**Product:** a two-deck wooden robot car chassis, sold bare. The buyer adds controller, motor driver, cells and switch.

**Who needs it and why**
- Schools and hobbyists who teach programming with small floor robots.
- They want a rolling base that takes their own boards without drilling.

**Use**
- Hard, level, dry indoor floors.
- Drives forwards and backwards, steers, and spins on the spot.

**Targets**
- Everything stays inside a 210 mm circle while the car spins on the spot.
- Height under 110 mm.
- Mass under 350 g without the buyer's equipment.
- Carries 0.5 kg, cells and boards included, even with all of it on the upper deck and with its centre of mass up to 50 mm from the middle in any direction.
- At least 0.5 m/s with that load.
- Children will hold the wheels: each drive mounting must bear 0.23 N m at the wheel.

**Must fit**
- Supply: 6 V from four AA cells, through a two-channel driver that gives 1.5 A per channel.
- Driver sockets: two poles at 2 mm pitch, one for each channel.
- Between the decks: a cell holder of 65 × 60 × 16 mm with a driver board above it, 41 mm high together.
- Boards and accessories fix with M3 screws.
- Plugs up to 12 mm across must pass through each deck.

**Volume**
- 5,000 a year.

**Who makes it**
- A small laser-cutting workshop for sheet wood.
- No moulds or press tools. Assembly is by hand with ordinary drivers and simple fixtures.

**Design reasoning**

**What the load asks of the car**

I allow 290 g for the chassis at first. The parts as chosen add up to about 318 g: 234 g of catalogue goods and 84 g of plywood. With 0.5 kg on top the floor carries (0.318 + 0.5) × 9.81 = 8.0 N.

The worst wheel load comes with the payload 50 mm to one side. At a 147 mm track that wheel takes 4.9 × 123.5/147 + 1.55 = 5.7 N. If a wheel is held, its mounting must bear 0.23 N m.

**Spinning inside its own circle**

Two driven wheels on one line through the middle let the car turn about its centre. A swivel caster under each end keeps it upright.

One caster would be simpler. But a payload 50 mm behind the middle puts the joint centre of mass 4.9 × 50/8.0 = 31 mm back, so the axle must lie at least that far back. A 190 mm deck then sweeps a radius of 95 + 31 = 126 mm, a 252 mm circle. Keeping to 210 mm would shrink the deck to 148 mm and lose 39% of its area.

Four driven wheels need two more gearmotors and wheels. Even after the casters, their spacers and screws come off, the mass rises to about 370 g, over the limit. The wheels would also scrub in every turn.

The decks are round, 190 mm across. The wheels stand in cut-outs 71 mm long. The far corner of a tyre lies at most √(33² + 86.5²) = 92.6 mm from the centre, and a roller reaches 66 + 14 + 12 = 92 mm, so the deck's edge is the outermost thing.

**Keeping the tyres on the floor**

Two tyres and two rollers make four contacts on a stiff frame, and rollers that stand too low would lift the tyres. The deck's underside is 44.3 mm up and the caster is 30.5 mm high. A 13 mm spacer leaves the rollers 0.8 mm higher than the tyres. A 14 mm spacer would put them 0.2 mm lower, and the tyres would lose their grip. The car leans onto one roller by at most 0.8/52 rad, under a degree.

**Torque and speed at the wheel**

I buy plastic gearmotors: 48:1, 200 rpm unloaded at 6 V, 0.08 N m and 1.5 A stalled. The wheels are 66 mm over the tread. If rolling takes 5% of the load, the worst wheel needs 0.05 × 5.7 × 33 = 9.4 N mm. The motor draws 0.15 A unloaded, so 0.15 + 1.35 × 9.4/80 = 0.31 A here. Its fuse carries 0.40 A for long, enough for 14.8 N mm.

The speed falls to about 200 × (1 − 9.4/80) = 176 rpm. The fuse, of up to 1.3 Ω, takes 0.4 V of the 5.4 V that set the unloaded speed, or 15 rpm. That leaves 161 rpm, or 0.56 m/s.

The wheel overhangs, so the outer shaft bore carries at least 5.7 × 37.3/19.6 = 11 N in plain plastic. The casters are rated at 10 kg, and their swivels and rollers turn freely without a drive.

**Hanging a gearmotor from a flat sheet**

The gearbox's mounting holes run sideways, so it needs upright walls. Each gearbox hangs between two T-shaped plywood plates whose heads stand on the lower deck. The inner plate drops through a slot, and the outer one slides into an open notch.

A single plate would be lighter. But its slot needs 0.3 mm of play, and over a 12 mm stem that lets the axle turn out of square by 0.3/12 rad, or 1.4°. With two plates, the web of deck between slot and notch is as wide as the gearbox, 18.8 mm. Both plates close on gearbox and web together, and this squares the axle.

A held wheel loads the two screws with 230/17.5 = 13 N each, shared by two plates. Each stem bends with 115 N mm. At the upper hole that gives 115/58.6 = 2.0 MPa. If the head's long end carries the moment alone, it sees 115 × 10.5/16.5/6.7 = 11 MPa, before any peak at the sharp corner under the head.

**A nut that no spanner reaches**

The upper screw lies 2.55 mm under the deck, and an M3 nut needs 2.75 mm from its centre to a flat. I engrave a groove 0.3 mm deep in the underside and use a square nut. Its corners stand 3.9 mm from the centre and the groove's floor is at 2.85 mm, so it cannot turn. The groove is 9 mm long, so the nut starts ahead of the screw's point and is drawn along. The lower screw has room for a socket and takes a lock nut.

**Plywood thickness and hole pattern**

All six wooden pieces are 2.5 mm plywood. At 4 mm the wood would weigh 84 × 4/2.5 = 134 g and the car 368 g, too much.

With the payload 50 mm forward, the front posts press on the lower deck with 5.4 N, 47.5 mm from the axle. Beside the central opening 77 mm of wood remains: 5.4 × 47.5/80 = 3.2 MPa. In the upper deck, half the section alone would see 4.9 × 142/4/73 = 2.4 MPa.

Both decks share a 38 mm opening, four 14.5 mm cable holes, and 3.2 mm holes for M3 in an outer ring, two cross rows and a close row at one end. The upper deck is turned half round. It also has one unused group of caster holes.

Laser cutting needs no tooling for any of this. The motor plates fit in the waste of the wheel cut-outs, two in each. The lower deck is cut underside up, so the grooves are engraved in the same set-up.

**Bought parts and leads**

Gearmotors, wheels, casters, brass standoffs and fasteners are catalogue goods, since the shop has no moulds or presses. Four M3 × 47 posts part the decks. The M3 × 8 deck screws reach 5.5 mm into 7 mm of thread.

Each motor has a red and a black lead, tied to its can so that the solder joints are not pulled, and a two-pole 2 mm plug rated at 2 A. A resettable fuse in a shrunk sleeve is soldered into the red lead, just inboard of the motor. Both motors point to the rear, near the rear cable holes.

**Assembly and service**

1. Solder a fuse into each red lead, then solder and tie the leads. Drop both long screws through the outer plate and the gearbox.
2. Lay the lower deck in a fixture and hang the inner plates in their slots.
3. Slide each drive in from the side, then fit the square nut and the lock nut.
4. Screw spacers to the casters, the casters under the deck and the posts on top.
5. Push the wheels on, supporting the inner shaft ends, and screw on the upper deck.

To change a gearmotor, unplug it, pull off the wheel, take out two screws and lower the gearmotor from between its plates. The upper deck stays on.

**Check against the brief**

- Spinning circle: met, 190 mm.
- Height: met, 98.4 mm over the screw heads.
- Mass: met, about 318 g, though over my first allowance.
- Payload: met by calculation at rest, but not in spins at full speed, nor in starts and reversals at full voltage. At the worst caster angle the support edge is 41 mm from the middle, so 0.5 kg balances out to 41 × (1 + 3.1/4.9) = 67 mm, a few millimetres less to the rear. Beyond that the car tips. Starts and reversals at full voltage with the load off centre may also tilt it, and are to be tested. At 50 mm the joint centre of mass lies 10 mm inside that edge and at least 75 mm up, so 10/75 = 0.13 g across the edge lifts a tyre, and the motors, behind fuses of at least 0.5 Ω, can push with 2 × 70/33/8.0 = 0.5 g if the tyres grip. A spin with the tyres at 0.59 m/s, the most that such a fuse leaves, throws the joint centre of mass outwards with (0.59/0.0735)² × 0.031/9.81 = 0.20 g, again too much, however gently it starts. So the instructions tell the buyer to take 2 s from rest to full voltage and as long back, and to spin and turn at 40% of it or less. The ramp holds the push to 0.69/2/9.81 = 0.035 g, and at 0.28 m/s a spin or turn throws with about (0.28/0.0735)² × 0.031/9.81 = 0.05 g. Together that is 0.085 g, against 0.13 g, or 8/75 = 0.11 g to the rear. A tall load that lifts the joint centre of mass above 8/0.085 = 94 mm can still tip the car, so the instructions must also limit the load's height, and the buyer has yet to say whether that suits. The car also answers more slowly. At 40% the worst wheel's 0.31 A leaves 2.4 − 0.31 × 5.3 = 0.76 V of the 5.4 V, or about 0.1 m/s, and nothing once the cells sag to 0.31 × 5.3/0.4 = 4.1 V, so the instructions must have the cells changed before that, and spins with the full load are to be tested on tired cells too.
- Speed: 0.56 m/s calculated with a full 6 V after the driver; to be tested. The target of 0.5 m/s, or 145 rpm, leaves (161 − 145) × 5.4/200 = 0.4 V for the driver's drop and the cells' sag, so it isn't shown until both are worked out. If they take more, a faster gearmotor is needed.
- Mounting at 0.23 N m: not shown in the plywood until I set its grade and compare its strength with the 11 MPa and the corner's peak. The gears, which have no clutch, and the wheel socket are to be tested.
- Supply: met, as the fuse's own resistance holds a stalled motor to 6/(4 + 0.5) = 1.3 A; without it the motor would take the full 1.5 A. A reversal at full voltage would draw up to (6 + 5.3)/4.5 = 2.5 A, too much for the driver, so the verdict depends on the 2 s ramp. The plugs match.
- Room between the decks: met, 101 × 67 × 47 mm clear.
- M3 fixing and 12 mm plugs: met, with 3.2 and 14.5 mm holes.
- Workshop and 5,000 a year: open. Soldering takes more than ordinary drivers, so the shop must agree to it or the gearmotors must come with leads and fuses fitted. The hours per car are to be worked out.

These weak spots stay open, and I have yet to ask the buyer about the first two:
- A hollow deeper than 0.8 mm under the axle, or the foot of a ramp, can leave the tyres hanging.
- The casters swing round on reversing and may nudge the car off line.
- The upper motor nuts have no locking feature; their screws must get a locking patch, as the deck screws have, and a test must show that the shallow groove still keeps the nuts from turning against the patch's drag.
- Only crush ribs hold the wheels. I estimate 27 to 64 N to pull one off, still to be tested.
I don't accept that a stalled motor turns 6 × 1.5 = 9 W into heat while a child holds the wheel. So each motor's red lead has a resettable fuse that carries 0.40 A and opens at 0.80 A. The motor has 4 Ω and the fuse at most 1.3 Ω, so a stall opens it down to 0.80 × 5.3 = 4.2 V, on tired cells too. A 0.50 A fuse, which opens at 1.0 A, would need 5.2 V. On still flatter cells, or at part voltage, as in a spin with at most 2.4/4.5 = 0.53 A, the fuse stays closed and up to 0.80² × 4 = 2.6 W can stay in the motor. That heat, the time the fuse takes to open and how hot it then gets itself are to be tested.

design.py (build123d, millimetres) builds the pieces and their assembly, and ends with product, the parts list, where each made piece names the folder of its shop programs. Its other words: bodies: what moves as one, the first standing still; joins: how the copies of a body hold; joints: a tree, each at 0 in the pose drawn; rolls: how it runs on the floor; cables: drawn only; order: each copy with the way it comes from, and how far; show: about six seconds of the product at work; along: threaded on before the wire is fixed; carries: the load of its use; yearly: how many are made in a year; spec: the ratings, loads, sizes and flows of such a product; drives: what moves each axis; tools: tool points with their payload. Part 1 of 2:

FILE: design.py
"""Two-deck wooden robot car chassis: two gearmotor wheels on one axle line and a swivel caster under each end.

The kit's maker cuts the plywood. Gearmotors, wheels, casters, standoffs and fasteners are catalogue goods, drawn from outside.
"""
from math import acos, atan2, cos, degrees, hypot, radians, sin, tan

from build123d import *


# Decks
DECK_D = 190
PLY = 2.5  # thin hobby plywood, bought in
OPENING_D = 38
HOLE_D = 3.2  # M3 clearance
RING_R = 85.5
RING_STEP = 360 / 32
RING_STEPS = 5  # from the middle of each end out to the posts
ROW_X, ROW_PITCH, ROW_HOLES = 38, 9.5, 5
SENSOR_X, SENSOR_PITCH = 88, 4.8
CABLE_HOLE_D = 14.5
CABLE_HOLE_X, CABLE_HOLE_Y = (38, -57), 38
CUTOUT_L, CUTOUT_Y, CUTOUT_TIP_R = 71, 57.5, 2
SLOT_PLAY, NOTCH_LEAD = (0.2, 0.3), 0.8  # along and across a motor plate; the chamfer at a notch's mouth
RELIEF_W, RELIEF_L, RELIEF_DEPTH = 6, 9, 0.3  # a groove under the deck, in which a square nut slides and cannot turn

# Bought standoffs (posts and spacers, sold in whole millimetres), screws and nuts
HEX_AF, HEX_LAND, HEX_CHAMFER, THREAD_LEAD = 4.5, 0.1, 30, 0.1
POST_L, SPACER_L = 47, 13
M3, M3_PITCH, M3_TAP_DRILL = 3, 0.5, 2.5
POST_THREAD_L, POST_DRILL_L, DRILL_POINT = 7, 9, 118
DECK_SCREW_L, CASTER_SCREW_L, MOTOR_SCREW_L = 8, 6, 30
FLANGE_D, FLANGE_T = 6.8, 0.5
NUT_AF, NUT_THREAD_H = 5.5, 2.4  # M3, hexagon (ISO 10511) and square (GB/T 39)
NUT_H, NUT_COLLAR_D = 4, 5.2  # ISO 10511 M3

# Motor plates
STEM_W = 12
STEM_L, STEM_LEAD = 27.5, 1
PLATE_HOLE_D = 3.4  # room to draw the gearbox up against a thick or a thin deck
HEAD_L, HEAD_H, HEAD_SHIFT = 26, 4, -3.5

# Bought wheels; z runs outward from the middle of the tread
WHEEL_D, TYRE_W, TRACK = 66, 26, 147
RIM_D, RIM_W, BARREL_BORE_R = 50.5, 25, 21.5
LIP_STEP_R, LIP_STEP = 24.2, 0.3
BARREL_R, RIM_LIP_T = 23.2, 1.3
RING_WEB_R, RING_WEB_Z, RING_WEB_T = 19.4, 8.5, 1.3
SPOKES, SPOKE_TIP_W, SPOKE_TAPER, SPOKE_VALLEY_R, SPOKE_T = 5, 5.4, 7.5, 5.4, 2.6
SPOKE_Z, SPOKE_KNEE_R = 12.3, 18.5
DISH_R, DISH_Z, CAP_D, CAP_Z = 8.7, 8.8, 9.6, 10.6
STUDS, STUD_R, STUD_D, STUD_H = 4, 6.3, 1.6, 1.5
BOSS_D, BOSS_Z, BOSS_CORE_D = 8.4, -17, 3.2
RIB_T, RIB_Z = 1, (2, -2)  # lower edge at the boss and at the barrel
SOCKET_D, SOCKET_AF, SOCKET_LEAD = 5.4, 3.7, 0.4  # for the TT gearmotor's two-flat shaft
SOCKET_PLAY = 0.1  # comes off the shaft's ends
CRUSH_GRIP, CRUSH_W, CRUSH_PITCH = 0.1, 0.5, 2.4  # two ribs on each flat are all that grips, so a wheel goes on and off by hand
TREAD_PITCHES, TREAD_GROOVES, TREAD_DEPTH, TREAD_ROW = 30, 5, 1, 3.9
GROOVE_W, CROSS_GROOVE_W, ZIGZAG = 0.9, 1.2, 0.85
TYRE_WALL, BEAD_W, TYRE_STRETCH = 2.7, 2.4, 0.6  # the beads grip the barrel by their stretch
SIDEWALL_R, SIDE_RING_R, SIDE_RING_D = 30.4, 29.5, 0.9

# Bought TT gearmotor; the output shaft is z, the motor lies toward -x
# At the output shaft, N m at 6 V: what the fuse carries for long, what its resistance leaves at a stall, and the sellers' two figures
RATED_TORQUE, PEAK_TORQUE, STALL_TORQUE, FREE_RPM = 0.0148, 0.07, 0.08, 200
JAM_TORQUE = 0.23  # the mounting bears this much, should a strong motor turn all of its 1.5 A into torque
CASE_H, CASE_T, CASE_CORNER_R, CASE_EDGE_R, DRAFT = 22.6, 18.8, 4.5, 0.5, 0.6
CASE_NOSE, CASE_BACK = 11.3, -25.4
NECK_END, NECK_R, NECK_T = -36.4, 11.2, 17.4
MOUNT_X, MOUNT_PITCH, MOUNT_D = -20.5, 17.5, 3.1  # the TT gearmotor's two M3 holes
CASE_SCREW_AT, CASE_SCREW_SEAT, CASE_SCREW_SINK_D = (-22.5, 5.1), 7.6, 4
CASE_SCREW_D, CASE_SCREW_L = 2, 14
EAR_L, EAR_W, EAR_T, EAR_HOLE_D = 5, 5, 2.6, 2.8
LUG_X, LUG_L, LUG_W, LUG_H = -31, 2.4, 5, 0.8
LUG_WINDOW_L = 2
NUB_X, NUB_D, NUB_H = -11.25, 4, 2
COLLAR_D, COLLAR_H = 8, 0.8
SHAFT_L, SHAFT_FLAT_L, SHAFT_CORE_D, SHAFT_LEAD = 36.8, 8, 1.9, 0.3
PLAY = 0.1  # between the parts of a bought unit

# Its motor (130 frame) and strap; z runs along the rotor from the front face
MOTOR_D, MOTOR_AF, MOTOR_L, CAN_L, CAN_WALL = 20, 15, 25, 20.5, 0.5
MOTOR_TAIL_D, MOTOR_TAIL_L, ROTOR_D, ROTOR_END = 10, 2, 2, -27.8
CRIMP_W, CRIMP_L, CRIMP_TAB_W = 4, 2, 2
TONGUE, TONGUE_X, TONGUE_Z, TONGUE_CUT = (3, 6.5), 2.9, -11, 0.3
TAG_X, TAG_Y, TAG_Z, TAG_W, TAG_T, TAG_HOLE_D = 5.8, (5, 10), -22, 2, 0.3, 1
STRAP_T, STRAP_W, STRAP_RING_D, STRAP_TIP, STRAP_BEND_R = 0.9, 9, 14, -2, 1.2

# Leads, about 100 long: each leaves its own tag along the can, is gripped there by a cable tie, and lies coiled under the lower deck
PLUG, PLUG_PITCH = (6.9, 5.8, 4.5), 2  # JST PH, two poles
PLUG_AT, LEAD_D, LEAD_BEND_R = (-30, 8, 41), 1.4, 5
FUSE_L, FUSE_D, FUSE_T, FUSE_END_W = 12, 8, 3.6, 3  # a disc in a shrunk sleeve, soldered into each red lead
LEAD_QUARTER_TURNS, LEAD_PITCH = 6, 5
TIE_Z, TIE_W, TIE_T, TIE_HEAD, TIE_PINCH = -18.5, 2.5, 1, (4.6, 3.6, 4.4), 0.1

# Bought casters; z from the roller's lowest point, the roller trails toward +x
CASTER_X, CASTER_HOLES = 66, (23.5, 29)
CASTER_LIFT = 0.8  # the rollers stand higher than the tyres, so that these keep their grip however the heights stray
SHEET = 0.8
CASTER_MARGIN, CASTER_HOLE_D = 4, 3.4
PLATE_RING_R, PLATE_RING_H = (7.5, 11), 0.6
DISH_D, DISH_H = 8, 2.2  # in the plate, round the rivet
RACE_R, RACE_H, RACE_LIP, RACE_GAP = 10.4, 1.2, 1.2, 3
FORK_HEAD_R, FORK_W, FORK_BEND_R, FORK_WAIST = 12, 17, 0.6, 35
SKIRT_H, SKIRT_END, FORK_BACK, FORK_EYE_R = 2.5, -4, 14, 5
TRAIL, ROLLER_D, ROLLER_W, ROLLER_EDGE_R = 14, 24, 13, 2.4
ROLLER_NAVE_D, ROLLER_FLOAT = 7, 0.4
AXLE_D, AXLE_CURL_D, AXLE_CURL_H, AXLE_HOLLOW_D = 4, 5.7, 0.8, 3
AXLE_HEAD_D, AXLE_HEAD_H, AXLE_HOLLOW_L = 6.4, 1.2, 1
RIVET_D, RIVET_HEAD_D, RIVET_HEAD_H = 4, 6.4, 1.2
CUP_D, CUP_H = 15, 2

WHEEL_ANGLE = {"right": -77, "left": -42}
TRAIL_ANGLE = 72

# Places that follow from the sizes
AXLE_Z = WHEEL_D / 2
LOWER_Z = AXLE_Z + CASE_H / 2
UPPER_Z = LOWER_Z + PLY + POST_L
GEARBOX_Y = CUTOUT_Y - PLY - CASE_T / 2
INNER_PLATE_Y = GEARBOX_Y - CASE_T / 2 - PLY
RELIEFS = [(MOUNT_X, side * (INNER_PLATE_Y - RELIEF_L / 2)) for side in (-1, 1)]
POST_ANGLE = RING_STEPS * RING_STEP
POST_ANGLES = (-POST_ANGLE, POST_ANGLE, 180 - POST_ANGLE, 180 + POST_ANGLE)
CASTER_H = LOWER_Z - SPACER_L - CASTER_LIFT
FORK_TOP = CASTER_H - SHEET - RACE_GAP - RACE_H
CUP_Z = FORK_TOP - SHEET - PLAY - CUP_H
SOCKET_END = GEARBOX_Y + SHAFT_L / 2 - TRACK / 2
ON_BASE = (Align.CENTER, Align.CENTER, Align.MIN)


def polar(r, angle):
    return (r * cos(radians(angle)), r * sin(radians(angle)))


def mirrored(points):
    """A half outline (r, z), continued by its image under z = 0."""
    return [*points, *[(r, -z) for r, z in reversed(points)]]


def section(*points):
    """A closed outline (r, z) in the XZ plane; a third number rounds that corner."""
    with BuildSketch(Plane.XZ) as sketch:
        with BuildLine():
            Polyline(*[p[:2] for p in points], close=True)
        make_face()
        for p in points:
            if len(p) == 3:
                fillet(sketch.vertices().sort_by_distance((*p[:2], 0))[0], p[2])
    return sketch.sketch


def two_flats(d, across, plane):
    """A circle with two flats square to y."""
    with BuildSketch(plane) as sketch:
        Circle(d / 2)
        Rectangle(d + 1, across, mode=Mode.INTERSECT)
    return sketch.sketch


# ---------------------------------------------------------------- frame

def deck_face(caster_ends):
    """The disc with the holes that both decks share; its sensor row lies toward +x."""
    with BuildSketch() as face:
        Circle(DECK_D / 2)
        Circle(OPENING_D / 2, mode=Mode.SUBTRACT)
        with Locations(*[(x, side * CABLE_HOLE_Y) for x in CABLE_HOLE_X for side in (-1, 1)]):
            Circle(CABLE_HOLE_D / 2, mode=Mode.SUBTRACT)
        ring = [end + k * RING_STEP for end in (0, 180) for k in range(-RING_STEPS, RING_STEPS + 1) if end or k]
        with Locations(*[polar(RING_R, angle) for angle in ring]):
            Circle(HOLE_D / 2, mode=Mode.SUBTRACT)
        with GridLocations(2 * ROW_X, ROW_PITCH, 2, ROW_HOLES):
            Circle(HOLE_D / 2, mode=Mode.SUBTRACT)
        with Locations((SENSOR_X, 0)), GridLocations(0, SENSOR_PITCH, 1, ROW_HOLES):
            Circle(HOLE_D / 2, mode=Mode.SUBTRACT)
        with Locations(*[(end * CASTER_X, 0) for end in caster_ends]), GridLocations(*CASTER_HOLES, 2, 2):
            Circle(HOLE_D / 2, mode=Mode.SUBTRACT)
    return face.sketch


def make_upper_deck():
    with BuildPart() as deck:
        extrude(deck_face([1]), PLY)
    return deck.part


def make_lower_deck():
    with BuildPart() as deck:
        with BuildSketch() as face:
            add(deck_face([1, -1]))
            with GridLocations(0, 2 * CUTOUT_Y + DECK_D / 2, 1, 2):
                Rectangle(CUTOUT_L, DECK_D / 2, mode=Mode.SUBTRACT)
            tips = [v for v in face.vertices() if abs(abs(v.X) - CUTOUT_L / 2) < 0.01 and abs(v.Y) > CUTOUT_Y + 1]
            fillet(tips, CUTOUT_TIP_R)
            # A slot for each inner motor plate and a notch for each outer one
            # The web between them is as wide as the gearbox: both plates close on it, and it squares the axle
            with GridLocations(0, 2 * GEARBOX_Y, 1, 2), Locations((MOUNT_X, 0)), GridLocations(0, CASE_T + PLY + SLOT_PLAY[1], 1, 2):
                Rectangle(STEM_W + SLOT_PLAY[0], PLY + SLOT_PLAY[1], mode=Mode.SUBTRACT)
        extrude(amount=PLY)
        mouths = [e for e in deck.edges().filter_by(Axis.Z) if abs(abs(e.center().Y) - CUTOUT_Y) < 0.01 and abs(e.center().X - MOUNT_X) < STEM_W]
        chamfer(mouths, NOTCH_LEAD)
        with Locations(*RELIEFS):
            Box(RELIEF_W, RELIEF_L, RELIEF_DEPTH, align=ON_BASE, mode=Mode.SUBTRACT)
    return deck.part


def make_motor_plate():
    """y = 0 is the shoulder that bears on the deck."""
    with BuildPart() as plate:
        with BuildSketch() as face:
            with Locations((HEAD_SHIFT, HEAD_H / 2)):
                Rectangle(HEAD_L, HEAD_H)
            with Locations((0, -STEM_L / 2)):
                Rectangle(STEM_W, STEM_L)
            chamfer(face.vertices().group_by(Axis.Y)[0], STEM_LEAD)
            with Locations((0, -PLY - CASE_H / 2)), GridLocations(0, MOUNT_PITCH, 1, 2):
                Circle(PLATE_HOLE_D / 2, mode=Mode.SUBTRACT)
        extrude(amount=PLY)
    return plate.part


# ---------------------------------------------------------------- bought standoffs

def hexagon_bar(length):
    """Hexagon bar with its corners turned off at both ends."""
    r, corner = HEX_AF / 2 - HEX_LAND, HEX_AF / 2 + 1
    with BuildPart() as bar:
        with BuildSketch():
            RegularPolygon(HEX_AF / 2, 6, major_radius=False)
        extrude(amount=length)
        rise = (corner - r) * tan(radians(HEX_CHAMFER))
        revolve(section((0, 0), (r, 0), (corner, rise), (corner, length - rise), (r, length), (0, length)), Axis.Z, mode=Mode.INTERSECT)
    return bar.part


def make_post():
    point = M3_TAP_DRILL / 2 / tan(radians(DRILL_POINT / 2))
    hole = [(0, 0), (M3 / 2 + THREAD_LEAD, 0), (M3 / 2, THREAD_LEAD), (M3 / 2, POST_THREAD_L), (M3_TAP_DRILL / 2, POST_THREAD_L), (M3_TAP_DRILL / 2, POST_DRILL_L), (0, POST_DRILL_L + point)]
    with BuildPart() as post:
        add(hexagon_bar(POST_L))
        revolve(section(*hole), Axis.Z, mode=Mode.SUBTRACT)
        revolve(section(*[(r, POST_L - z) for r, z in hole]), Axis.Z, mode=Mode.SUBTRACT)
    return post.part


def make_spacer():
    with BuildPart() as spacer:
        add(hexagon_bar(SPACER_L))
        Hole(M3 / 2)
        chamfer([e for e in spacer.edges().filter_by(GeomType.CIRCLE) if abs(e.radius - M3 / 2) < 0.01], THREAD_LEAD)
    return spacer.part


# ---------------------------------------------------------------- bought wheel

def spoke_underside():
    """The back of the wheel's face (r, z), from the boss out to the barrel."""
    back, web = SPOKE_Z - SPOKE_T, RING_WEB_Z - RING_WEB_T
    return [(0, web), (DISH_R - 1, web), (DISH_R + 1.8, back), (RING_WEB_R - 1, back), (RING_WEB_R - 0.3, web), (BARREL_R - 0.6, web)]


def spoke_star():
    """Five tapered spokes with round valleys, their faces rolling down into the barrel."""
    half, lean, reach = 180 / SPOKES, tan(radians(SPOKE_TAPER)), BARREL_R + 2
    root = (SPOKE_TIP_W / 2 + BARREL_BORE_R * lean) / (sin(radians(half)) + lean * cos(radians(half)))
    tip = SPOKE_TIP_W / 2 - (reach - BARREL_BORE_R) * lean
    corners = []
    for k in range(SPOKES):
        angle, spread = 2 * half * k, degrees(atan2(tip, reach))
        corners += [polar(hypot(tip, reach), angle - spread), polar(hypot(tip, reach), angle + spread), polar(root, angle + half)]
    foot = RING_WEB_Z - RING_WEB_T - 0.5
    with BuildPart() as star:
        with BuildSketch(Plane.XY.offset(foot)) as outline:
            Polygon(*corners, align=None)
            fillet([v for v in outline.vertices() if hypot(v.X, v.Y) < root + 1], SPOKE_VALLEY_R)
        extrude(amount=SPOKE_Z - foot)
        draft(star.faces().filter_by(lambda f: abs(f.normal_at().Z) < 0.01), Plane.XY.offset(SPOKE_Z), 2)
        fillet(star.edges().group_by(Axis.Z)[-1], 0.6)
        face = [(BARREL_R - 0.6, RING_WEB_Z + 0.5), (SPOKE_KNEE_R + 1.7, SPOKE_Z + 0.3, 3), (0, SPOKE_Z + 0.3)]
        revolve(section(*spoke_underside(), *face), Axis.Z, mode=Mode.INTERSECT)
    return star.part


def make_rim():
    lip, edge, web = RIM_D / 2, RIM_W / 2, RING_WEB_Z - RING_WEB_T
    with BuildPart() as rim:
        # Barrel with a lip on each side; the outer one is stepped, and the ring web stands behind it
        revolve(section((lip, edge - LIP_STEP, 0.5), (LIP_STEP_R, edge - LIP_STEP), (LIP_STEP_R, edge), (BARREL_BORE_R + 0.3, edge, 1.2),
                        (BARREL_BORE_R, RING_WEB_Z), (RING_WEB_R + 0.2, RING_WEB_Z, 0.5), (RING_WEB_R, web),
                        (BARREL_BORE_R + 0.1, web), (BARREL_BORE_R + 0.5, -edge, 1), (lip, -edge, 0.7), (lip, RIM_LIP_T - 0.2 - edge), (BARREL_R, RIM_LIP_T - edge),
                        (BARREL_R, edge - RIM_LIP_T), (lip, edge - RIM_LIP_T + 0.2)), Axis.Z)
        add(spoke_star())
        # A rib behind each spoke, and the boss
        with BuildPart(mode=Mode.PRIVATE) as rib:
            with BuildSketch(Plane.YZ.offset(BOSS_D / 2 - 1)):
                Polygon((-RIB_T / 2, RIB_Z[1]), (RIB_T / 2, RIB_Z[1]), (RIB_T / 2 + 0.16, SPOKE_Z - 2), (-RIB_T / 2 - 0.16, SPOKE_Z - 2), align=None)
            extrude(amount=BARREL_R)
            revolve(section((0, RIB_Z[0]), (BOSS_D / 2, RIB_Z[0]), (BARREL_R - 0.7, RIB_Z[1] + 0.1), (BARREL_R - 0.7, web + 0.5), (RING_WEB_R + 0.5, SPOKE_Z - 2.2), (0, SPOKE_Z - 2.2)), Axis.Z, mode=Mode.INTERSECT)
        with PolarLocations(0, SPOKES):
            add(rib.part)
        revolve(section((0, BOSS_Z), (BOSS_D / 2, BOSS_Z, 0.4), (BOSS_D / 2 + 0.3, web + 0.5), (0, web + 0.5)), Axis.Z)
        # Dished centre round the cap, with four studs
        revolve(section((0, CAP_Z), (CAP_D / 2 - 0.1, CAP_Z, 0.6), (CAP_D / 2, DISH_Z), (DISH_R - 0.9, DISH_Z, 1.1), (DISH_R + 0.2, edge + 0.6), (0, edge + 0.6)), Axis.Z, mode=Mode.SUBTRACT)
        with BuildPart(mode=Mode.PRIVATE) as stud:
            revolve(section((0, DISH_Z - 0.5), (STUD_D / 2, DISH_Z - 0.5), (STUD_D / 2 - 0.1, DISH_Z + STUD_H, 0.5), (0, DISH_Z + STUD_H)), Axis.Z)
        with PolarLocations(STUD_R, STUDS):
            add(stud.part)
        # Two-flat socket with a lead-in and crush ribs; the shaft stops on its floor, and the boss is cored beyond it
        loft([two_flats(SOCKET_D + 2 * wider, SOCKET_AF + 2 * wider, Plane.XY.offset(z)) for wider, z in ((SOCKET_LEAD, BOSS_Z), (0, BOSS_Z + SOCKET_LEAD), (0, SOCKET_END))],
             ruled=True, mode=Mode.SUBTRACT)
        crest, foot = (SOCKET_AF - SOCKET_PLAY - CRUSH_GRIP) / 2, SOCKET_AF / 2 + 0.1
        with BuildPart(mode=Mode.PRIVATE) as crush:
            extrude(section((foot, BOSS_Z + SOCKET_LEAD), (crest, BOSS_Z + 4 * SOCKET_LEAD), (crest, SOCKET_END), (foot, SOCKET_END)), CRUSH_W / 2, both=True)
        with GridLocations(CRUSH_PITCH, 0, 2, 1), PolarLocations(0, 2, start_angle=90):
            add(crush.part)
        revolve(section((0, SOCKET_END), (BOSS_CORE_D / 2, SOCKET_END), (BOSS_CORE_D / 2 - 0.2, DISH_Z - 0.4), (0, DISH_Z - 0.4)), Axis.Z, mode=Mode.SUBTRACT)
    return rim.part


def cross_groove():
    """One zigzag groove; its floor follows the crown and runs out over both shoulders."""
    side, floor = TYRE_W / 2 + 1, WHEEL_D / 2 - TREAD_DEPTH
    path = [(ZIGZAG, -side), (0, -2 * TREAD_ROW), (-ZIGZAG, -TREAD_ROW), (ZIGZAG, TREAD_ROW), (0, 2 * TREAD_ROW), (-ZIGZAG, side)]
    with BuildPart() as groove:
        with BuildSketch(Plane.YZ.offset(SIDEWALL_R - 2)):
            Polygon(*[(y + CROSS_GROOVE_W / 2, z) for y, z in path], *[(y - CROSS_GROOVE_W / 2, z) for y, z in reversed(path)], align=None)
        extrude(amount=6)
        with BuildSketch(Plane.XZ.rotated((0, 0, -10))):
            with BuildLine():
                ThreePointArc((SIDEWALL_R - 0.4, side + 1), (floor, 0), (SIDEWALL_R - 0.4, -side - 1))
                Polyline((SIDEWALL_R - 0.4, side + 1), (BARREL_R, side + 1), (BARREL_R, -side - 1), (SIDEWALL_R - 0.4, -side - 1))
            make_face()
        revolve(axis=Axis.Z, revolution_arc=20, mode=Mode.SUBTRACT)
    return groove.part


def make_tyre():
    seat, bead, lip, side = BARREL_R - TYRE_STRETCH, RIM_W / 2 - RIM_LIP_T, RIM_D / 2 + 0.05, TYRE_W / 2
    tread, room = WHEEL_D / 2, WHEEL_D / 2 - TYRE_WALL
    shoulder, wall_top, roof = (tread - 0.6, side - 3.5), (SIDEWALL_R, side - 0.4), (room - 0.6, side - 4.5)
    with BuildPart() as tyre:
        with BuildSketch(Plane.XZ):
            with BuildLine() as half:
                ThreePointArc(shoulder, (tread - 0.95, side - 1.9), (tread - 1.6, side - 0.7))
                Line((tread - 1.6, side - 0.7), wall_top)
                ThreePointArc(wall_top, ((SIDEWALL_R + lip) / 2, side), (lip, side - 0.6))
                # Bead and hollow
                Polyline((lip, side - 0.6), (lip, bead + 0.2), (seat, bead), (seat, bead - BEAD_W), (seat + 2, bead - BEAD_W), (lip + 1.2, side - 2.5))
                ThreePointArc((lip + 1.2, side - 2.5), (room - 1.4, side - 2.9), roof)
                mirror(half.line, Plane.XZ)
                for (r, z), middle in ((shoulder, tread), (roof, room)):
                    ThreePointArc((r, z), (middle, 0), (r, -z))
            make_face()
            # A raised ring on each sidewall, where the shoulder blocks end
            with Locations(*mirrored([(SIDE_RING_R, side - SIDE_RING_D / 4)])):
                Circle(SIDE_RING_D / 2)
            # Grooves round the tread
            for k in range(-(TREAD_GROOVES // 2), TREAD_GROOVES // 2 + 1):
                with Locations((tread - 0.7 * TREAD_DEPTH - 0.1 * k * k, k * TREAD_ROW)):
                    Rectangle(2, GROOVE_W, align=(Align.MIN, Align.CENTER), mode=Mode.SUBTRACT)
        revolve(axis=Axis.Z)
        groove = cross_groove()
        with PolarLocations(0, TREAD_PITCHES, start_angle=180 / TREAD_PITCHES):
            add(groove, mode=Mode.SUBTRACT)
    return tyre.part


# ---------------------------------------------------------------- bought gearmotor, 48 : 1
# Gearbox and can are drawn solid, without gears, rotor and magnets

def both_sides(x, y):
    return [(x, -y), (x, y)]


def neck_bar(r, thickness, x0, x1):
    """The upper half of a flat-sided bar along x."""
    with BuildPart() as bar:
        extrude(two_flats(2 * r, thickness, Plane.YZ.offset(x0)), x1 - x0)
        split(bisect_by=Plane.XY)
    return bar.part


def case_half():
    """What both halves of the gearbox share; the seam is z = 0 and the half lies above it."""
    roof = NECK_T / 2
    with BuildPart() as half:
        with BuildSketch() as outline:
            with Locations((CASE_BACK, 0)):
                Rectangle(CASE_NOSE - CASE_BACK, CASE_H, align=(Align.MIN, Align.CENTER))
            fillet(outline.vertices().group_by(Axis.X)[-1], CASE_CORNER_R)
        extrude(amount=CASE_T / 2)
        draft(half.faces().filter_by(lambda f: abs(f.normal_at().Z) < 0.01), Plane.XY, DRAFT)
        fillet(half.edges().group_by(Axis.Z)[-1], CASE_EDGE_R)
        with BuildSketch() as ear:
            with Locations((CASE_NOSE + EAR_L / 2 - 0.5, 0)):
                Rectangle(EAR_L + 1, EAR_W)
            fillet(ear.vertices().group_by(Axis.X)[-1], 1)
            with Locations((CASE_NOSE + EAR_L / 2, 0)):
                Circle(EAR_HOLE_D / 2, mode=Mode.SUBTRACT)
        extrude(amount=EAR_T / 2)
        # Neck with the motor's seat
        add(neck_bar(NECK_R, NECK_T, NECK_END, CASE_BACK + 1))
        add(neck_bar((MOTOR_D + PLAY) / 2, MOTOR_AF + PLAY, NECK_END, CASE_BACK), mode=Mode.SUBTRACT)
        # Ramped lug for the strap, with a window before it
        extrude(section((LUG_X, roof), (LUG_X, roof + LUG_H), (LUG_X - LUG_H, roof + LUG_H), (LUG_X - LUG_L, roof)), LUG_W / 2, both=True)
        with Locations((LUG_X + LUG_WINDOW_L / 2, 0, roof)):
            Box(LUG_WINDOW_L, LUG_W, 4, mode=Mode.SUBTRACT)
        with Locations(*both_sides(MOUNT_X, MOUNT_PITCH / 2)):
            Hole(MOUNT_D / 2)
        with Locations(*both_sides(*CASE_SCREW_AT)):
            Cylinder(CASE_SCREW_D / 2, CASE_SCREW_SEAT, align=ON_BASE, mode=Mode.SUBTRACT)
    return half.part


def make_gear_case():
    """The inboard half."""
    with BuildPart() as case:
        add(case_half())
        Hole((SOCKET_D + PLAY) / 2)
    return case.part


def make_gear_cover():
    """The outboard half, with sunk screw seats, a collar round the shaft and a nub."""
    with BuildPart() as cover:
        add(case_half())
        with Locations((0, 0, CASE_T / 2)):
            Cylinder(COLLAR_D / 2, COLLAR_H, align=ON_BASE)
            with Locations((NUB_X, 0)):
                Cylinder(NUB_D / 2, NUB_H, align=ON_BASE)
        Hole((SOCKET_D + PLAY) / 2)
        with Locations(*[(*spot, CASE_SCREW_SEAT) for spot in both_sides(*CASE_SCREW_AT)]):
            Cylinder(CASE_SCREW_SINK_D / 2, CASE_T / 2, align=ON_BASE, mode=Mode.SUBTRACT)
    return cover.part


def make_output_shaft():
    """Cored, with two flats and a lead-in at each end."""
    journal = SHAFT_L / 2 - SHAFT_FLAT_L
    with BuildPart() as shaft:
        Cylinder(SOCKET_D / 2, journal, align=ON_BASE)
        extrude(two_flats(SOCKET_D - SOCKET_PLAY, SOCKET_AF - SOCKET_PLAY, Plane.XY.offset(journal)), SHAFT_FLAT_L)
        chamfer(shaft.edges().group_by(Axis.Z)[-1], SHAFT_LEAD)
        mirror(about=Plane.XY)
        Hole(SHAFT_CORE_D / 2)
    return shaft.part


def make_motor_can():
    with BuildPart() as can:
        extrude(two_flats(MOTOR_D, MOTOR_AF, Plane.XY), -CAN_L)
        fillet(can.edges().group_by(Axis.Z)[-1], 0.7)
        # Two slits on each round side free a tab, which is crimped into the cap
        with Locations((0, 0, -CAN_L)), GridLocations(MOTOR_D, (CRIMP_W + CRIMP_TAB_W) / 2, 2, 2):
            Box(2 * CAN_WALL, (CRIMP_W - CRIMP_TAB_W) / 2, CRIMP_L, align=ON_BASE, mode=Mode.SUBTRACT)
        # Two tongues lanced in each flat hold the magnets apart
        with BuildSketch(*[Plane.XZ.offset(side * MOTOR_AF / 2) for side in (-1, 1)]):
            with Locations((0, TONGUE_Z)):
                with GridLocations(2 * TONGUE_X, 0, 2, 1):
                    RectangleRounded(*TONGUE, 2 * TONGUE_CUT)
                    RectangleRounded(*[size - 2 * TONGUE_CUT for size in TONGUE], TONGUE_CUT, mode=Mode.SUBTRACT)
                Rectangle(2 * TONGUE_X - TONGUE[0] / 2, 2 * TONGUE[1], mode=Mode.SUBTRACT)
        extrude(amount=CAN_WALL, both=True, mode=Mode.SUBTRACT)
        # The rotor's end, which shows at the tail, is drawn with the can
        with Locations((0, 0, ROTOR_END)):
            Cylinder(ROTOR_D / 2, -CAN_L - ROTOR_END, align=ON_BASE)
    return can.part


def make_motor_cap():
    with BuildPart() as cap:
        extrude(two_flats(MOTOR_D, MOTOR_AF, Plane.XY.offset(-CAN_L)), CAN_L - MOTOR_L)
        fillet(cap.edges().group_by(Axis.Z)[0], 1)
        with Locations((0, 0, -MOTOR_L - MOTOR_TAIL_L)):
            Cylinder(MOTOR_TAIL_D / 2, MOTOR_TAIL_L, align=ON_BASE)
            Hole((ROTOR_D + PLAY) / 2)
        # A groove on each round side for the can's tab, and a slot for each tag
        with Locations((0, 0, -MOTOR_L)), GridLocations(MOTOR_D, 0, 2, 1):
            Box(4 * CAN_WALL, CRIMP_W, MOTOR_L, align=ON_BASE, mode=Mode.SUBTRACT)
        with Locations((TAG_X, TAG_Y[0], TAG_Z), (-TAG_X, TAG_Y[0], TAG_Z)):
            Box(TAG_T, MOTOR_AF, TAG_W, align=(Align.CENTER, Align.MIN, Align.CENTER), mode=Mode.SUBTRACT)
    return cap.part


def make_motor_brush():
    """The brush's outer end, a solder tag with an eye."""
    root, tip = TAG_Y
    with BuildPart() as brush:
        with BuildSketch(Plane.YZ) as tag:
            with Locations((root, 0)):
                Rectangle(tip - root, TAG_W, align=(Align.MIN, Align.CENTER))
            fillet(tag.vertices().group_by(Axis.X)[-1], TAG_W / 3)
            with Locations((tip - TAG_W / 2, 0)):
                Circle(TAG_HOLE_D / 2, mode=Mode.SUBTRACT)
        extrude(amount=TAG_T / 2, both=True)
    return brush.part


def make_motor_strap():
    """A U that rings the motor's tail and is hooked on both lugs; z runs as the motor's."""
    inside, back, end = NECK_T / 2, -MOTOR_L, STRAP_TIP
    outside, r = inside + STRAP_T, STRAP_BEND_R
    with BuildPart() as strap:
        extrude(section((inside, end), (inside, back, r), (-inside, back, r), (-inside, end), (-outside, end), (-outside, back - STRAP_T, r + STRAP_T),
                        (outside, back - STRAP_T, r + STRAP_T), (outside, end)), STRAP_W / 2, both=True)
        with BuildSketch(Plane.XY.offset(back)):
            Circle(STRAP_RING_D / 2)
            Rectangle(2 * (inside - r), STRAP_RING_D + 1, mode=Mode.INTERSECT)
        extrude(amount=-STRAP_T)
        Hole(MOTOR_TAIL_D / 2 + PLAY)
        with Locations((0, 0, LUG_X - CASE_BACK - LUG_L / 2 - PLAY)):
            Box(3 * outside, LUG_W + 2 * PLAY, LUG_L + 2 * PLAY, mode=Mode.SUBTRACT)
    return strap.part


# ---------------------------------------------------------------- bought tie, plug and fuse

def make_cable_tie():
    """Drawn tight round can, strap and both leads, with its head outboard and its tail cut off; z runs as the motor's."""
    r, strap = MOTOR_D / 2, NECK_T / 2 + STRAP_T
    reach = (LEAD_D / 2 - TIE_PINCH) * cos(radians(45))
    lead = (TAG_X + reach, (MOTOR_AF + LEAD_D) / 2 + reach)
    leaves = lambda x, y, way: polar(r, degrees(atan2(y, x) + way * acos(r / hypot(x, y))))
    inboard, outboard = leaves(*lead, -1), leaves(STRAP_W / 2, -strap, 1)
    with BuildPart() as tie:
        with BuildSketch():
            with BuildLine() as half:
                Polyline((0, strap), (STRAP_W / 2, strap), lead, inboard)
                ThreePointArc(inboard, (r, 0), outboard)
                Polyline(outboard, (STRAP_W / 2, -strap), (0, -strap))
                mirror(half.line, Plane.YZ)
            inside = make_face()
            offset(amount=TIE_T)
            add(inside, mode=Mode.SUBTRACT)
        extrude(amount=TIE_W / 2, both=True)
        with Locations((0, -strap, 0)):
            Box(*TIE_HEAD, align=(Align.CENTER, Align.MAX, Align.CENTER))
    return tie.part


def make_motor_plug():
    """The leads enter at x = 0; a rib keys it."""
    length, width, height = PLUG
    with BuildPart() as plug:
        Box(length, width, height, align=(Align.MIN, Align.CENTER, Align.CENTER))
        with Locations((length / 2 + 1, 0, height / 2)):
            Box(length - 2, 1, 1.2)
        with Locations((length, PLUG_PITCH / 2), (length, -PLUG_PITCH / 2)):
            Box(8, 0.9, 0.9, mode=Mode.SUBTRACT)
    return plug.part


def make_motor_fuse():
    """The red lead enters at y = 0 and leaves at the other end."""
    with BuildPart() as fuse:
        with BuildSketch():
            with Locations((0, FUSE_L / 2)):
                Circle(FUSE_D / 2)
                Rectangle(FUSE_END_W, FUSE_L)
        extrude(amount=FUSE_T / 2, both=True)
    return fuse.part


# ---------------------------------------------------------------- bought caster
# Its races, one over the fork and one under it, are drawn solid, without their two rows of balls

def make_caster_plate():
    """z = 0 is the underside. A ring is pressed up round the dished middle, and the upper race hangs below it."""
    (inner, outer), race, foot = PLATE_RING_R, RACE_R - RACE_LIP - RACE_H, PLAY - RACE_GAP - RACE_H
    with BuildPart() as plate:
        with BuildSketch():
            RectangleRounded(*[pitch + 2 * CASTER_MARGIN for pitch in CASTER_HOLES], CASTER_MARGIN - 0.5)
            Circle(outer, mode=Mode.SUBTRACT)
            with GridLocations(*CASTER_HOLES, 2, 2):
                Circle(CASTER_HOLE_D / 2, mode=Mode.SUBTRACT)
        extrude(amount=SHEET)
        revolve(section((0, foot), (race - PLAY, foot), (race + RACE_H, 0), (outer, 0), (outer, SHEET), (outer - 2 * PLATE_RING_H, SHEET + PLATE_RING_H, 1),
                        (inner, SHEET + PLATE_RING_H, 1), (DISH_D / 2, SHEET - DISH_H), (0, SHEET - DISH_H)), Axis.Z)
        Hole(RIVET_D / 2)
    return plate.part


def make_retaining_cup():
    """The lower race."""
    with BuildPart() as cup:
        Cylinder(CUP_D / 2, CUP_H, align=ON_BASE)
        fillet(cup.edges().sort_by(Axis.Z)[0], CUP_H - 0.5)
        Hole(RIVET_D / 2)
    return cup.part


def fork_form(inset):
    """The drawn shape of the fork as a solid: its outside (inset 0) or its inside (inset SHEET)."""
    r, leg, top, back = FORK_HEAD_R - inset, FORK_W / 2 - inset, FORK_TOP - inset, TRAIL + ROLLER_D / 2
    cheek = polar(r, 90 - FORK_WAIST)
    waist = (cheek[0] + (cheek[1] - leg) / tan(radians(FORK_WAIST)), leg)
    with BuildPart() as form:
        with BuildSketch() as plan:
            with BuildLine():
                ThreePointArc(cheek, (-r, 0), (cheek[0], -cheek[1]))
                Polyline(*mirrored([cheek, waist, (back, leg)]))
            make_face()
            fillet([v for v in plan.vertices() if abs(v.X - waist[0]) < 0.01], 2 + inset)
        extrude(amount=top)
        fillet(form.edges().group_by(Axis.Z)[-1].filter_by(lambda e: e.center().X < back - 0.01), FORK_BEND_R + SHEET - inset)
    return form.part


def fork_side():
    """The fork's trimmed outline seen along the axle: skirt, slanted legs and the eye."""
    eye, skirt = Vector(TRAIL, ROLLER_D / 2), FORK_TOP - SKIRT_H

    def touch(point, way):
        reach = Vector(point) - eye
        return eye + Vector(polar(FORK_EYE_R, degrees(atan2(reach.Y, reach.X) + way * acos(FORK_EYE_R / reach.length))))

    knee, heel, nose = (SKIRT_END, skirt), (FORK_BACK, FORK_TOP + 0.1), -FORK_HEAD_R - 1
    with BuildSketch(Plane.XZ) as side:
        with BuildLine():
            Polyline(touch(knee, 1), knee, (nose, skirt), (nose, heel[1]), heel, touch(heel, -1))
            ThreePointArc(touch(knee, 1), eye - (0, FORK_EYE_R), touch(heel, -1))
        make_face()
        fillet(side.vertices().sort_by_distance((*knee, 0))[0], 6)
    return side.sketch


def make_caster_fork():
    lip, top = RACE_R - RACE_LIP, FORK_TOP + RACE_H
    with BuildPart() as fork:
        add(fork_form(0))
        add(fork_form(SHEET), mode=Mode.SUBTRACT)
        extrude(fork_side(), FORK_HEAD_R + 1, both=True, mode=Mode.INTERSECT)
        # The rim of the upper race stands on the head
        revolve(section((lip - RACE_H, FORK_TOP), (RACE_R, FORK_TOP), (RACE_R, top, 0.6), (lip, top, 0.6)), Axis.Z)
        Hole(RIVET_D / 2 + PLAY)
        with Locations(Plane.XZ), Locations((TRAIL, ROLLER_D / 2)):
            Cylinder(AXLE_D / 2, 2 * FORK_W, mode=Mode.SUBTRACT)
    return fork.part


def make_swivel_rivet():
    """Through cup, fork and plate, with a head at each end."""
    r, head, seat = RIVET_D / 2, RIVET_HEAD_D / 2, CASTER_H - DISH_H
    with BuildPart() as rivet:
        revolve(section((0, CUP_Z - RIVET_HEAD_H), (head, CUP_Z - RIVET_HEAD_H, 0.8), (head, CUP_Z), (r, CUP_Z),
                        (r, seat), (head, seat), (head, seat + RIVET_HEAD_H, 0.8), (0, seat + RIVET_HEAD_H)), Axis.Z)
    return rivet.part


def make_roller_axle():
    """A semi-tubular rivet, its hollow end rolled over."""
    r, leg, head, hollow, curl = AXLE_D / 2, FORK_W / 2, AXLE_HEAD_D / 2, AXLE_HOLLOW_D / 2, AXLE_CURL_D / 2
    top, floor = leg + AXLE_CURL_H, leg - AXLE_HOLLOW_L
    with BuildPart() as axle:
        revolve(section((0, -leg - AXLE_HEAD_H), (head, -leg - AXLE_HEAD_H, 1), (head, -leg), (r, -leg), (r, leg),
                        (curl, leg), (curl, top, 0.55), (hollow, top, 0.65), (hollow, floor), (0, floor - 0.5)), Axis.Z)
    return axle.part


def make_roller():
    with BuildPart() as roller:
        Cylinder(ROLLER_D / 2, ROLLER_W)
        fillet(roller.edges().filter_by(GeomType.CIRCLE), ROLLER_EDGE_R)
        Cylinder(ROLLER_NAVE_D / 2, FORK_W - 2 * SHEET - ROLLER_FLOAT)
        Hole(AXLE_D / 2 + PLAY)
    return roller.part


# ---------------------------------------------------------------- bought fasteners

def screw(d, length, head_d, head_h, flange=None, point=0.35):
    """A pan-head screw with a cross recess, on a washer flange if given."""
    r = d / 2
    seat = [(flange[0] / 2, 0), (flange[0] / 2, flange[1], 0.3), (head_d / 2, flange[1])] if flange else [(head_d / 2, 0)]
    with BuildPart() as part:
        revolve(section((0, -length), (r - min(point, 0.8 * r), -length), (r, point - length), (r, 0), *seat, (head_d / 2, head_h, (0.7 if flange else 0.55) * head_h), (0, head_h)), Axis.Z)
        with BuildPart(mode=Mode.PRIVATE) as slot:
            extrude(section((-0.55 * d, head_h), (-0.15 * d, 0.3 * head_h), (0.15 * d, 0.3 * head_h), (0.55 * d, head_h)), 0.11 * d, both=True)
        with PolarLocations(0, 2, angular_range=180):
            add(slot.part, mode=Mode.SUBTRACT)
    return part.part


def make_deck_screw():
    return screw(M3, DECK_SCREW_L, 5, 2.1, flange=(FLANGE_D, FLANGE_T))


def make_caster_screw():
    return screw(M3, CASTER_SCREW_L, 5, 2.1, flange=(FLANGE_D, FLANGE_T))


def make_motor_screw():
    return screw(M3, MOTOR_SCREW_L, 5.6, 2.4)


def make_case_screw():
    return screw(CASE_SCREW_D, CASE_SCREW_L, 3.8, 1.66, point=1.6)


def make_motor_nut():
    r, collar = NUT_AF / 2, NUT_COLLAR_D / 2
    with BuildPart() as nut:
        with BuildSketch():
            RegularPolygon(r, 6, major_radius=False)
        extrude(amount=NUT_H)
        revolve(section((M3 / 2, 0), (r, 0), (r + 0.5, 0.4), (r + 0.5, NUT_THREAD_H - 0.4), (collar, NUT_THREAD_H), (collar, NUT_H, 0.4), (M3 / 2, NUT_H)), Axis.Z, mode=Mode.INTERSECT)
    return nut.part


def make_square_nut():
    """The upper motor screw lies too near the deck for a spanner: this nut's flat bears on the deck, and its plain thread runs free."""
    with BuildPart() as nut:
        Box(NUT_AF, NUT_AF, NUT_THREAD_H, align=ON_BASE)
        Hole(M3 / 2)
        chamfer(nut.edges().filter_by(GeomType.CIRCLE), 2 * THREAD_LEAD)
    return nut.part


# ---------------------------------------------------------------- places

SIDES = {"right": -1, "left": 1}
ENDS = {"front": 1, "rear": -1}
FLIP = Rot(180, 0, 0)
MOTOR_SEAT = Plane(origin=(CASE_BACK, 0, 0), x_dir=(0, -1, 0), z_dir=(1, 0, 0)).location


def drive_places(side):
    """Where the pieces of one drive stand; the gearbox's z points outboard."""
    box = Pos(0, SIDES[side] * GEARBOX_Y, AXLE_Z) * Rot(-90 * SIDES[side], 0, 0)
    output = box * Rot(0, 0, WHEEL_ANGLE[side])
    lower, upper = [box * Pos(MOUNT_X, way * SIDES[side] * MOUNT_PITCH / 2, 0) for way in (1, -1)]
    return {"box": box, "motor": box * MOTOR_SEAT, "output": output, "wheel": output * Pos(0, 0, TRACK / 2 - GEARBOX_Y), "lower": lower, "upper": upper}

DRIVES = [drive_places(side) for side in SIDES]
CASTERS = [Pos(way * CASTER_X, 0, CASTER_LIFT) for way in ENDS.values()]
FORKS = [caster * Rot(0, 0, TRAIL_ANGLE) for caster in CASTERS]
ROLLERS = [fork * Pos(TRAIL, 0, ROLLER_D / 2) * Rot(90, 0, 0) for fork in FORKS]
POSTS = [Pos(*polar(RING_R, angle), 0) for angle in POST_ANGLES]
SPACERS = [Pos(way * CASTER_X + i * CASTER_HOLES[0] / 2, j * CASTER_HOLES[1] / 2, 0) for way in ENDS.values() for i in (-1, 1) for j in (-1, 1)]
PLATE_YS = [way * (GEARBOX_Y + k * (CASE_T + PLY) / 2) for way in SIDES.values() for k in (1, -1)]  # outer, then inner
NUT_SEAT = Pos(0, 0, -CASE_T / 2 - PLY) * FLIP
PLUGS = [Pos(PLUG_AT[0], sign * PLUG_AT[1], PLUG_AT[2]) * Rot(0, 0, 90 * sign) * Rot(90, 0, 0) for sign in SIDES.values()]
# Each fuse begins where the red lead has turned inboard
FUSES = [d["motor"] * Pos(sign * TAG_X, (MOTOR_AF + LEAD_D) / 2 + LEAD_BEND_R, TIE_Z + TIE_W / 2 + LEAD_BEND_R) for d, sign in zip(DRIVES, SIDES.values())]

if __name__ == "__main__":
    upper_deck, lower_deck, motor_plate, post, spacer = make_upper_deck(), make_lower_deck(), make_motor_plate(), make_post(), make_spacer()
    rim, tyre, gear_case, gear_cover, output_shaft = make_rim(), make_tyre(), make_gear_case(), make_gear_cover(), make_output_shaft()
    can, cap, brush, strap, tie, plug, fuse = make_motor_can(), make_motor_cap(), make_motor_brush(), make_motor_strap(), make_cable_tie(), make_motor_plug(), make_motor_fuse()
    caster_plate, fork, cup, swivel_rivet, axle, roller = make_caster_plate(), make_caster_fork(), make_retaining_cup(), make_swivel_rivet(), make_roller_axle(), make_roller()
    deck_screw, caster_screw, motor_screw, case_screw = make_deck_screw(), make_caster_screw(), make_motor_screw(), make_case_screw()
    nut, square_nut = make_motor_nut(), make_square_nut()
    assembly = Compound(children=[
        Pos(0, 0, LOWER_Z) * lower_deck,  # Lower deck-1
        Pos(0, 0, UPPER_Z) * Rot(0, 0, 180) * upper_deck,  # Upper deck-1
        *[at * Pos(0, 0, LOWER_Z + PLY) * post for at in POSTS],  # Post
        *[at * Pos(0, 0, UPPER_Z + PLY) * deck_screw for at in POSTS],  # Deck screw
        *[at * Pos(0, 0, LOWER_Z) * FLIP * deck_screw for at in POSTS],  # Deck screw
        *[at * Pos(0, 0, LOWER_Z + PLY) * deck_screw for at in SPACERS],  # Deck screw
        *[Pos(MOUNT_X, y + PLY / 2, LOWER_Z + PLY) * Rot(90, 0, 0) * motor_plate for y in PLATE_YS],  # Motor plate
        *[d[mount] * Pos(0, 0, CASE_T / 2 + PLY) * motor_screw for d in DRIVES for mount in ("lower", "upper")],  # Motor screw
        *[d["lower"] * NUT_SEAT * nut for d in DRIVES],  # Motor nut
        *[d["upper"] * NUT_SEAT * square_nut for d in DRIVES],  # Square nut
        *[d["box"] * FLIP * gear_case for d in DRIVES],  # Gear case
        *[d["box"] * gear_cover for d in DRIVES],  # Gear cover
        *[d["box"] * Pos(*spot, CASE_SCREW_SEAT) * case_screw for d in DRIVES for spot in both_sides(*CASE_SCREW_AT)],  # Case screw
        *[d["output"] * output_shaft for d in DRIVES],  # Output shaft
        *[d["motor"] * can for d in DRIVES],  # Motor can
        *[d["motor"] * cap for d in DRIVES],  # Motor cap
        *[d["motor"] * Pos(way * TAG_X, 0, TAG_Z) * brush for d in DRIVES for way in (-1, 1)],  # Motor brush
        *[d["motor"] * Rot(0, 0, 90) * strap for d in DRIVES],  # Motor strap
        *[d["motor"] * Pos(0, 0, TIE_Z) * tie for d in DRIVES],  # Cable tie
        *[at * plug for at in PLUGS],  # Motor plug
        *[at * fuse for at in FUSES],  # Motor fuse
        *[d["wheel"] * rim for d in DRIVES],  # Rim
        *[d["wheel"] * tyre for d in DRIVES],  # Tyre
        *[at * Pos(0, 0, LOWER_Z - SPACER_L) * spacer for at in SPACERS],  # Spacer
        *[at * Pos(0, 0, LOWER_Z - SPACER_L - SHEET) * FLIP * caster_screw for at in SPACERS],  # Caster screw
        *[at * Pos(0, 0, CASTER_H - SHEET) * caster_plate for at in CASTERS],  # Caster plate
        *[at * Pos(0, 0, CUP_Z) * cup for at in CASTERS],  # Retaining cup
        *[at * swivel_rivet for at in CASTERS],  # Swivel rivet
        *[at * fork for at in FORKS],  # Caster fork
        *[at * axle for at in ROLLERS],  # Roller axle
        *[at * roller for at in ROLLERS],  # Roller
    ])


def copies(piece, *numbers):
    return [f"{piece}-{n}" for n in numbers]


def share(piece, each, k):
    """The copies of a piece that belong to the k-th drive or caster."""
    return copies(piece, *range(each * (k - 1) + 1, each * k + 1))


def point_of(place, *point):
    return [round(v, 3) for v in (place * Pos(*point)).position]


def axis_of(place, *direction):
    return [round(b - a, 3) for a, b in zip(point_of(place, 0, 0, 0), point_of(place, *direction))]


def lead_ways(k, side, pole):
    """From a tag along the can and under the tie, then inboard and round a coil to the plug; the red lead is cut for its fuse."""
    motor, sign = DRIVES[k - 1]["motor"], SIDES[side]
    x, y, free = pole * sign * TAG_X, (MOTOR_AF + LEAD_D) / 2, TIE_Z + TIE_W / 2
    way = [(point_of(motor, x, y, TAG_Z + TAG_W / 2), axis_of(motor, 0, 0, 1)),
           (point_of(motor, x, y, free), axis_of(motor, 0, 0, 1)),
           (point_of(motor, x, y + LEAD_BEND_R, free + LEAD_BEND_R), axis_of(motor, 0, 1, 0))]
    x0, y0, z0 = point_of(PLUGS[k - 1], 0, pole * PLUG_PITCH / 2, 0)
    for quarter in range(-LEAD_QUARTER_TURNS, 1):
        u, v = polar(1, 90 * quarter)
        way.append(([round(x0 + LEAD_BEND_R * (u - 1), 3), round(y0 + sign * LEAD_BEND_R * v, 3), z0 + quarter * LEAD_PITCH / 4], [round(-v), round(sign * u), 0]))
    way = [["chassis", point, heading] for point, heading in way]
    if pole < 0:
        return [way]
    outlet = ["chassis", point_of(FUSES[k - 1], 0, FUSE_L, 0), axis_of(motor, 0, 1, 0)]
    return [way[:3], [outlet, *way[3:]]]


def plywood(folder):
    return {"folder": folder, "material": "plywood", "finish": "maple"}


def bought(name, material, finish, grams, **more):
    return {"bought": name, "material": material, "finish": finish, "grams": grams, **more}


def m3(male, z0, z1):
    return {"male": male, "d": M3, "pitch": M3_PITCH, "from": [0, 0, z0], "to": [0, 0, z1]}


def standoff(length, grams, *threads):
    return bought(f"brass hexagon standoff M3x{length}, {HEX_AF} AF, female at both ends", "brass", "brass", grams, threads=list(threads))


def washer_screw(length, grams):
    return bought(f"cross-recessed washer-head screw M3x{length} with a locking patch", "steel", "chrome", grams, threads=[m3(True, 0, -length)])


GEARMOTOR = f"TT gear motor 48:1 with double shaft, 6 V, {FREE_RPM} rpm, {STALL_TORQUE} N m and 1.5 A stalled"
WHEEL = "65 mm wheel with rubber tyre and TT socket"
CASTER = "1 inch swivel castor with greased double ball race, 10 kg"

bodies = {"chassis": ["Lower deck-1"]}
joints, joins, drives, cables = [], [], [], []
UP, DOWN = [0, 0, 1], [0, 0, -1]
# The deck lies right side up in a fixture, so that the inner motor plates hang by their heads
order = [{"put": ["Lower deck-1"]}, {"put": copies("Motor plate", 2, 4), "from": UP, "travel": 35}]

for k, ((side, sign), d) in enumerate(zip(SIDES.items(), DRIVES), 1):
    outboard, inboard = [0, sign, 0], [0, -sign, 0]
    bodies[f"{side} wheel"] = [f"Output shaft-{k}", f"Rim-{k}", f"Tyre-{k}"]
    joints.append({"name": f"{side} wheel", "type": "hinge", "on": "chassis", "moves": f"{side} wheel", "at": point_of(d["box"], 0, 0, 0), "axis": [0, 1, 0]})
    # The speed is the unloaded one; about 860 is left at the rated torque, behind the fuse
    drives.append({"joint": f"{side} wheel", "by": [f"Gear case-{k}", f"Output shaft-{k}"], "rated": RATED_TORQUE, "peak": PEAK_TORQUE, "speed": 6 * FREE_RPM, "brake": False})
    # The crush ribs are drawn as they are before pressing
    joins += [[f"Rim-{k}", f"Output shaft-{k}", "press"], [f"Cable tie-{k}", f"Motor can-{k}", "tie"]]
    cables += [{"d": LEAD_D, "finish": finish, "through": way} for pole, finish in ((1, "red plastic"), (-1, "black plastic")) for way in lead_ways(k, side, pole)]
    gearmotor = [*[f"{piece}-{k}" for piece in ("Gear case", "Gear cover", "Output shaft", "Motor can", "Motor cap", "Motor strap")], *share("Case screw", 2, k), *share("Motor brush", 2, k)]
    order += [
        # On the bench the leads are soldered on and tied down, and both screws are dropped through the outer plate and the gearbox
        {"group": f"{side} drive", "steps": [
            {"put": gearmotor},
            {"put": [f"Cable tie-{k}"], "in_place": "tied"},
            {"put": [f"Motor plate-{2 * k - 1}"], "from": outboard, "travel": 15},
            {"put": share("Motor screw", 2, k), "from": outboard, "travel": 35}]},
        # The screws' points find the inner plate's holes, the outer plate stops in its notch, and the drive hangs by both heads
        {"put": [f"@{side} drive"], "from": outboard, "travel": 60},
        # One hand offers a nut and the other turns its screw, which draws the square nut along its groove; a socket holds the lock nut
        {"put": [f"Square nut-{k}"], "path": [[0, -sign * (RELIEF_L - NUT_THREAD_H - 0.2), 0], [0, 0, -10]]},
        {"put": [f"Motor nut-{k}"], "from": inboard, "travel": 10},
        {"put": [f"Motor fuse-{k}", f"Motor plug-{k}"], "from": DOWN, "travel": 30}]
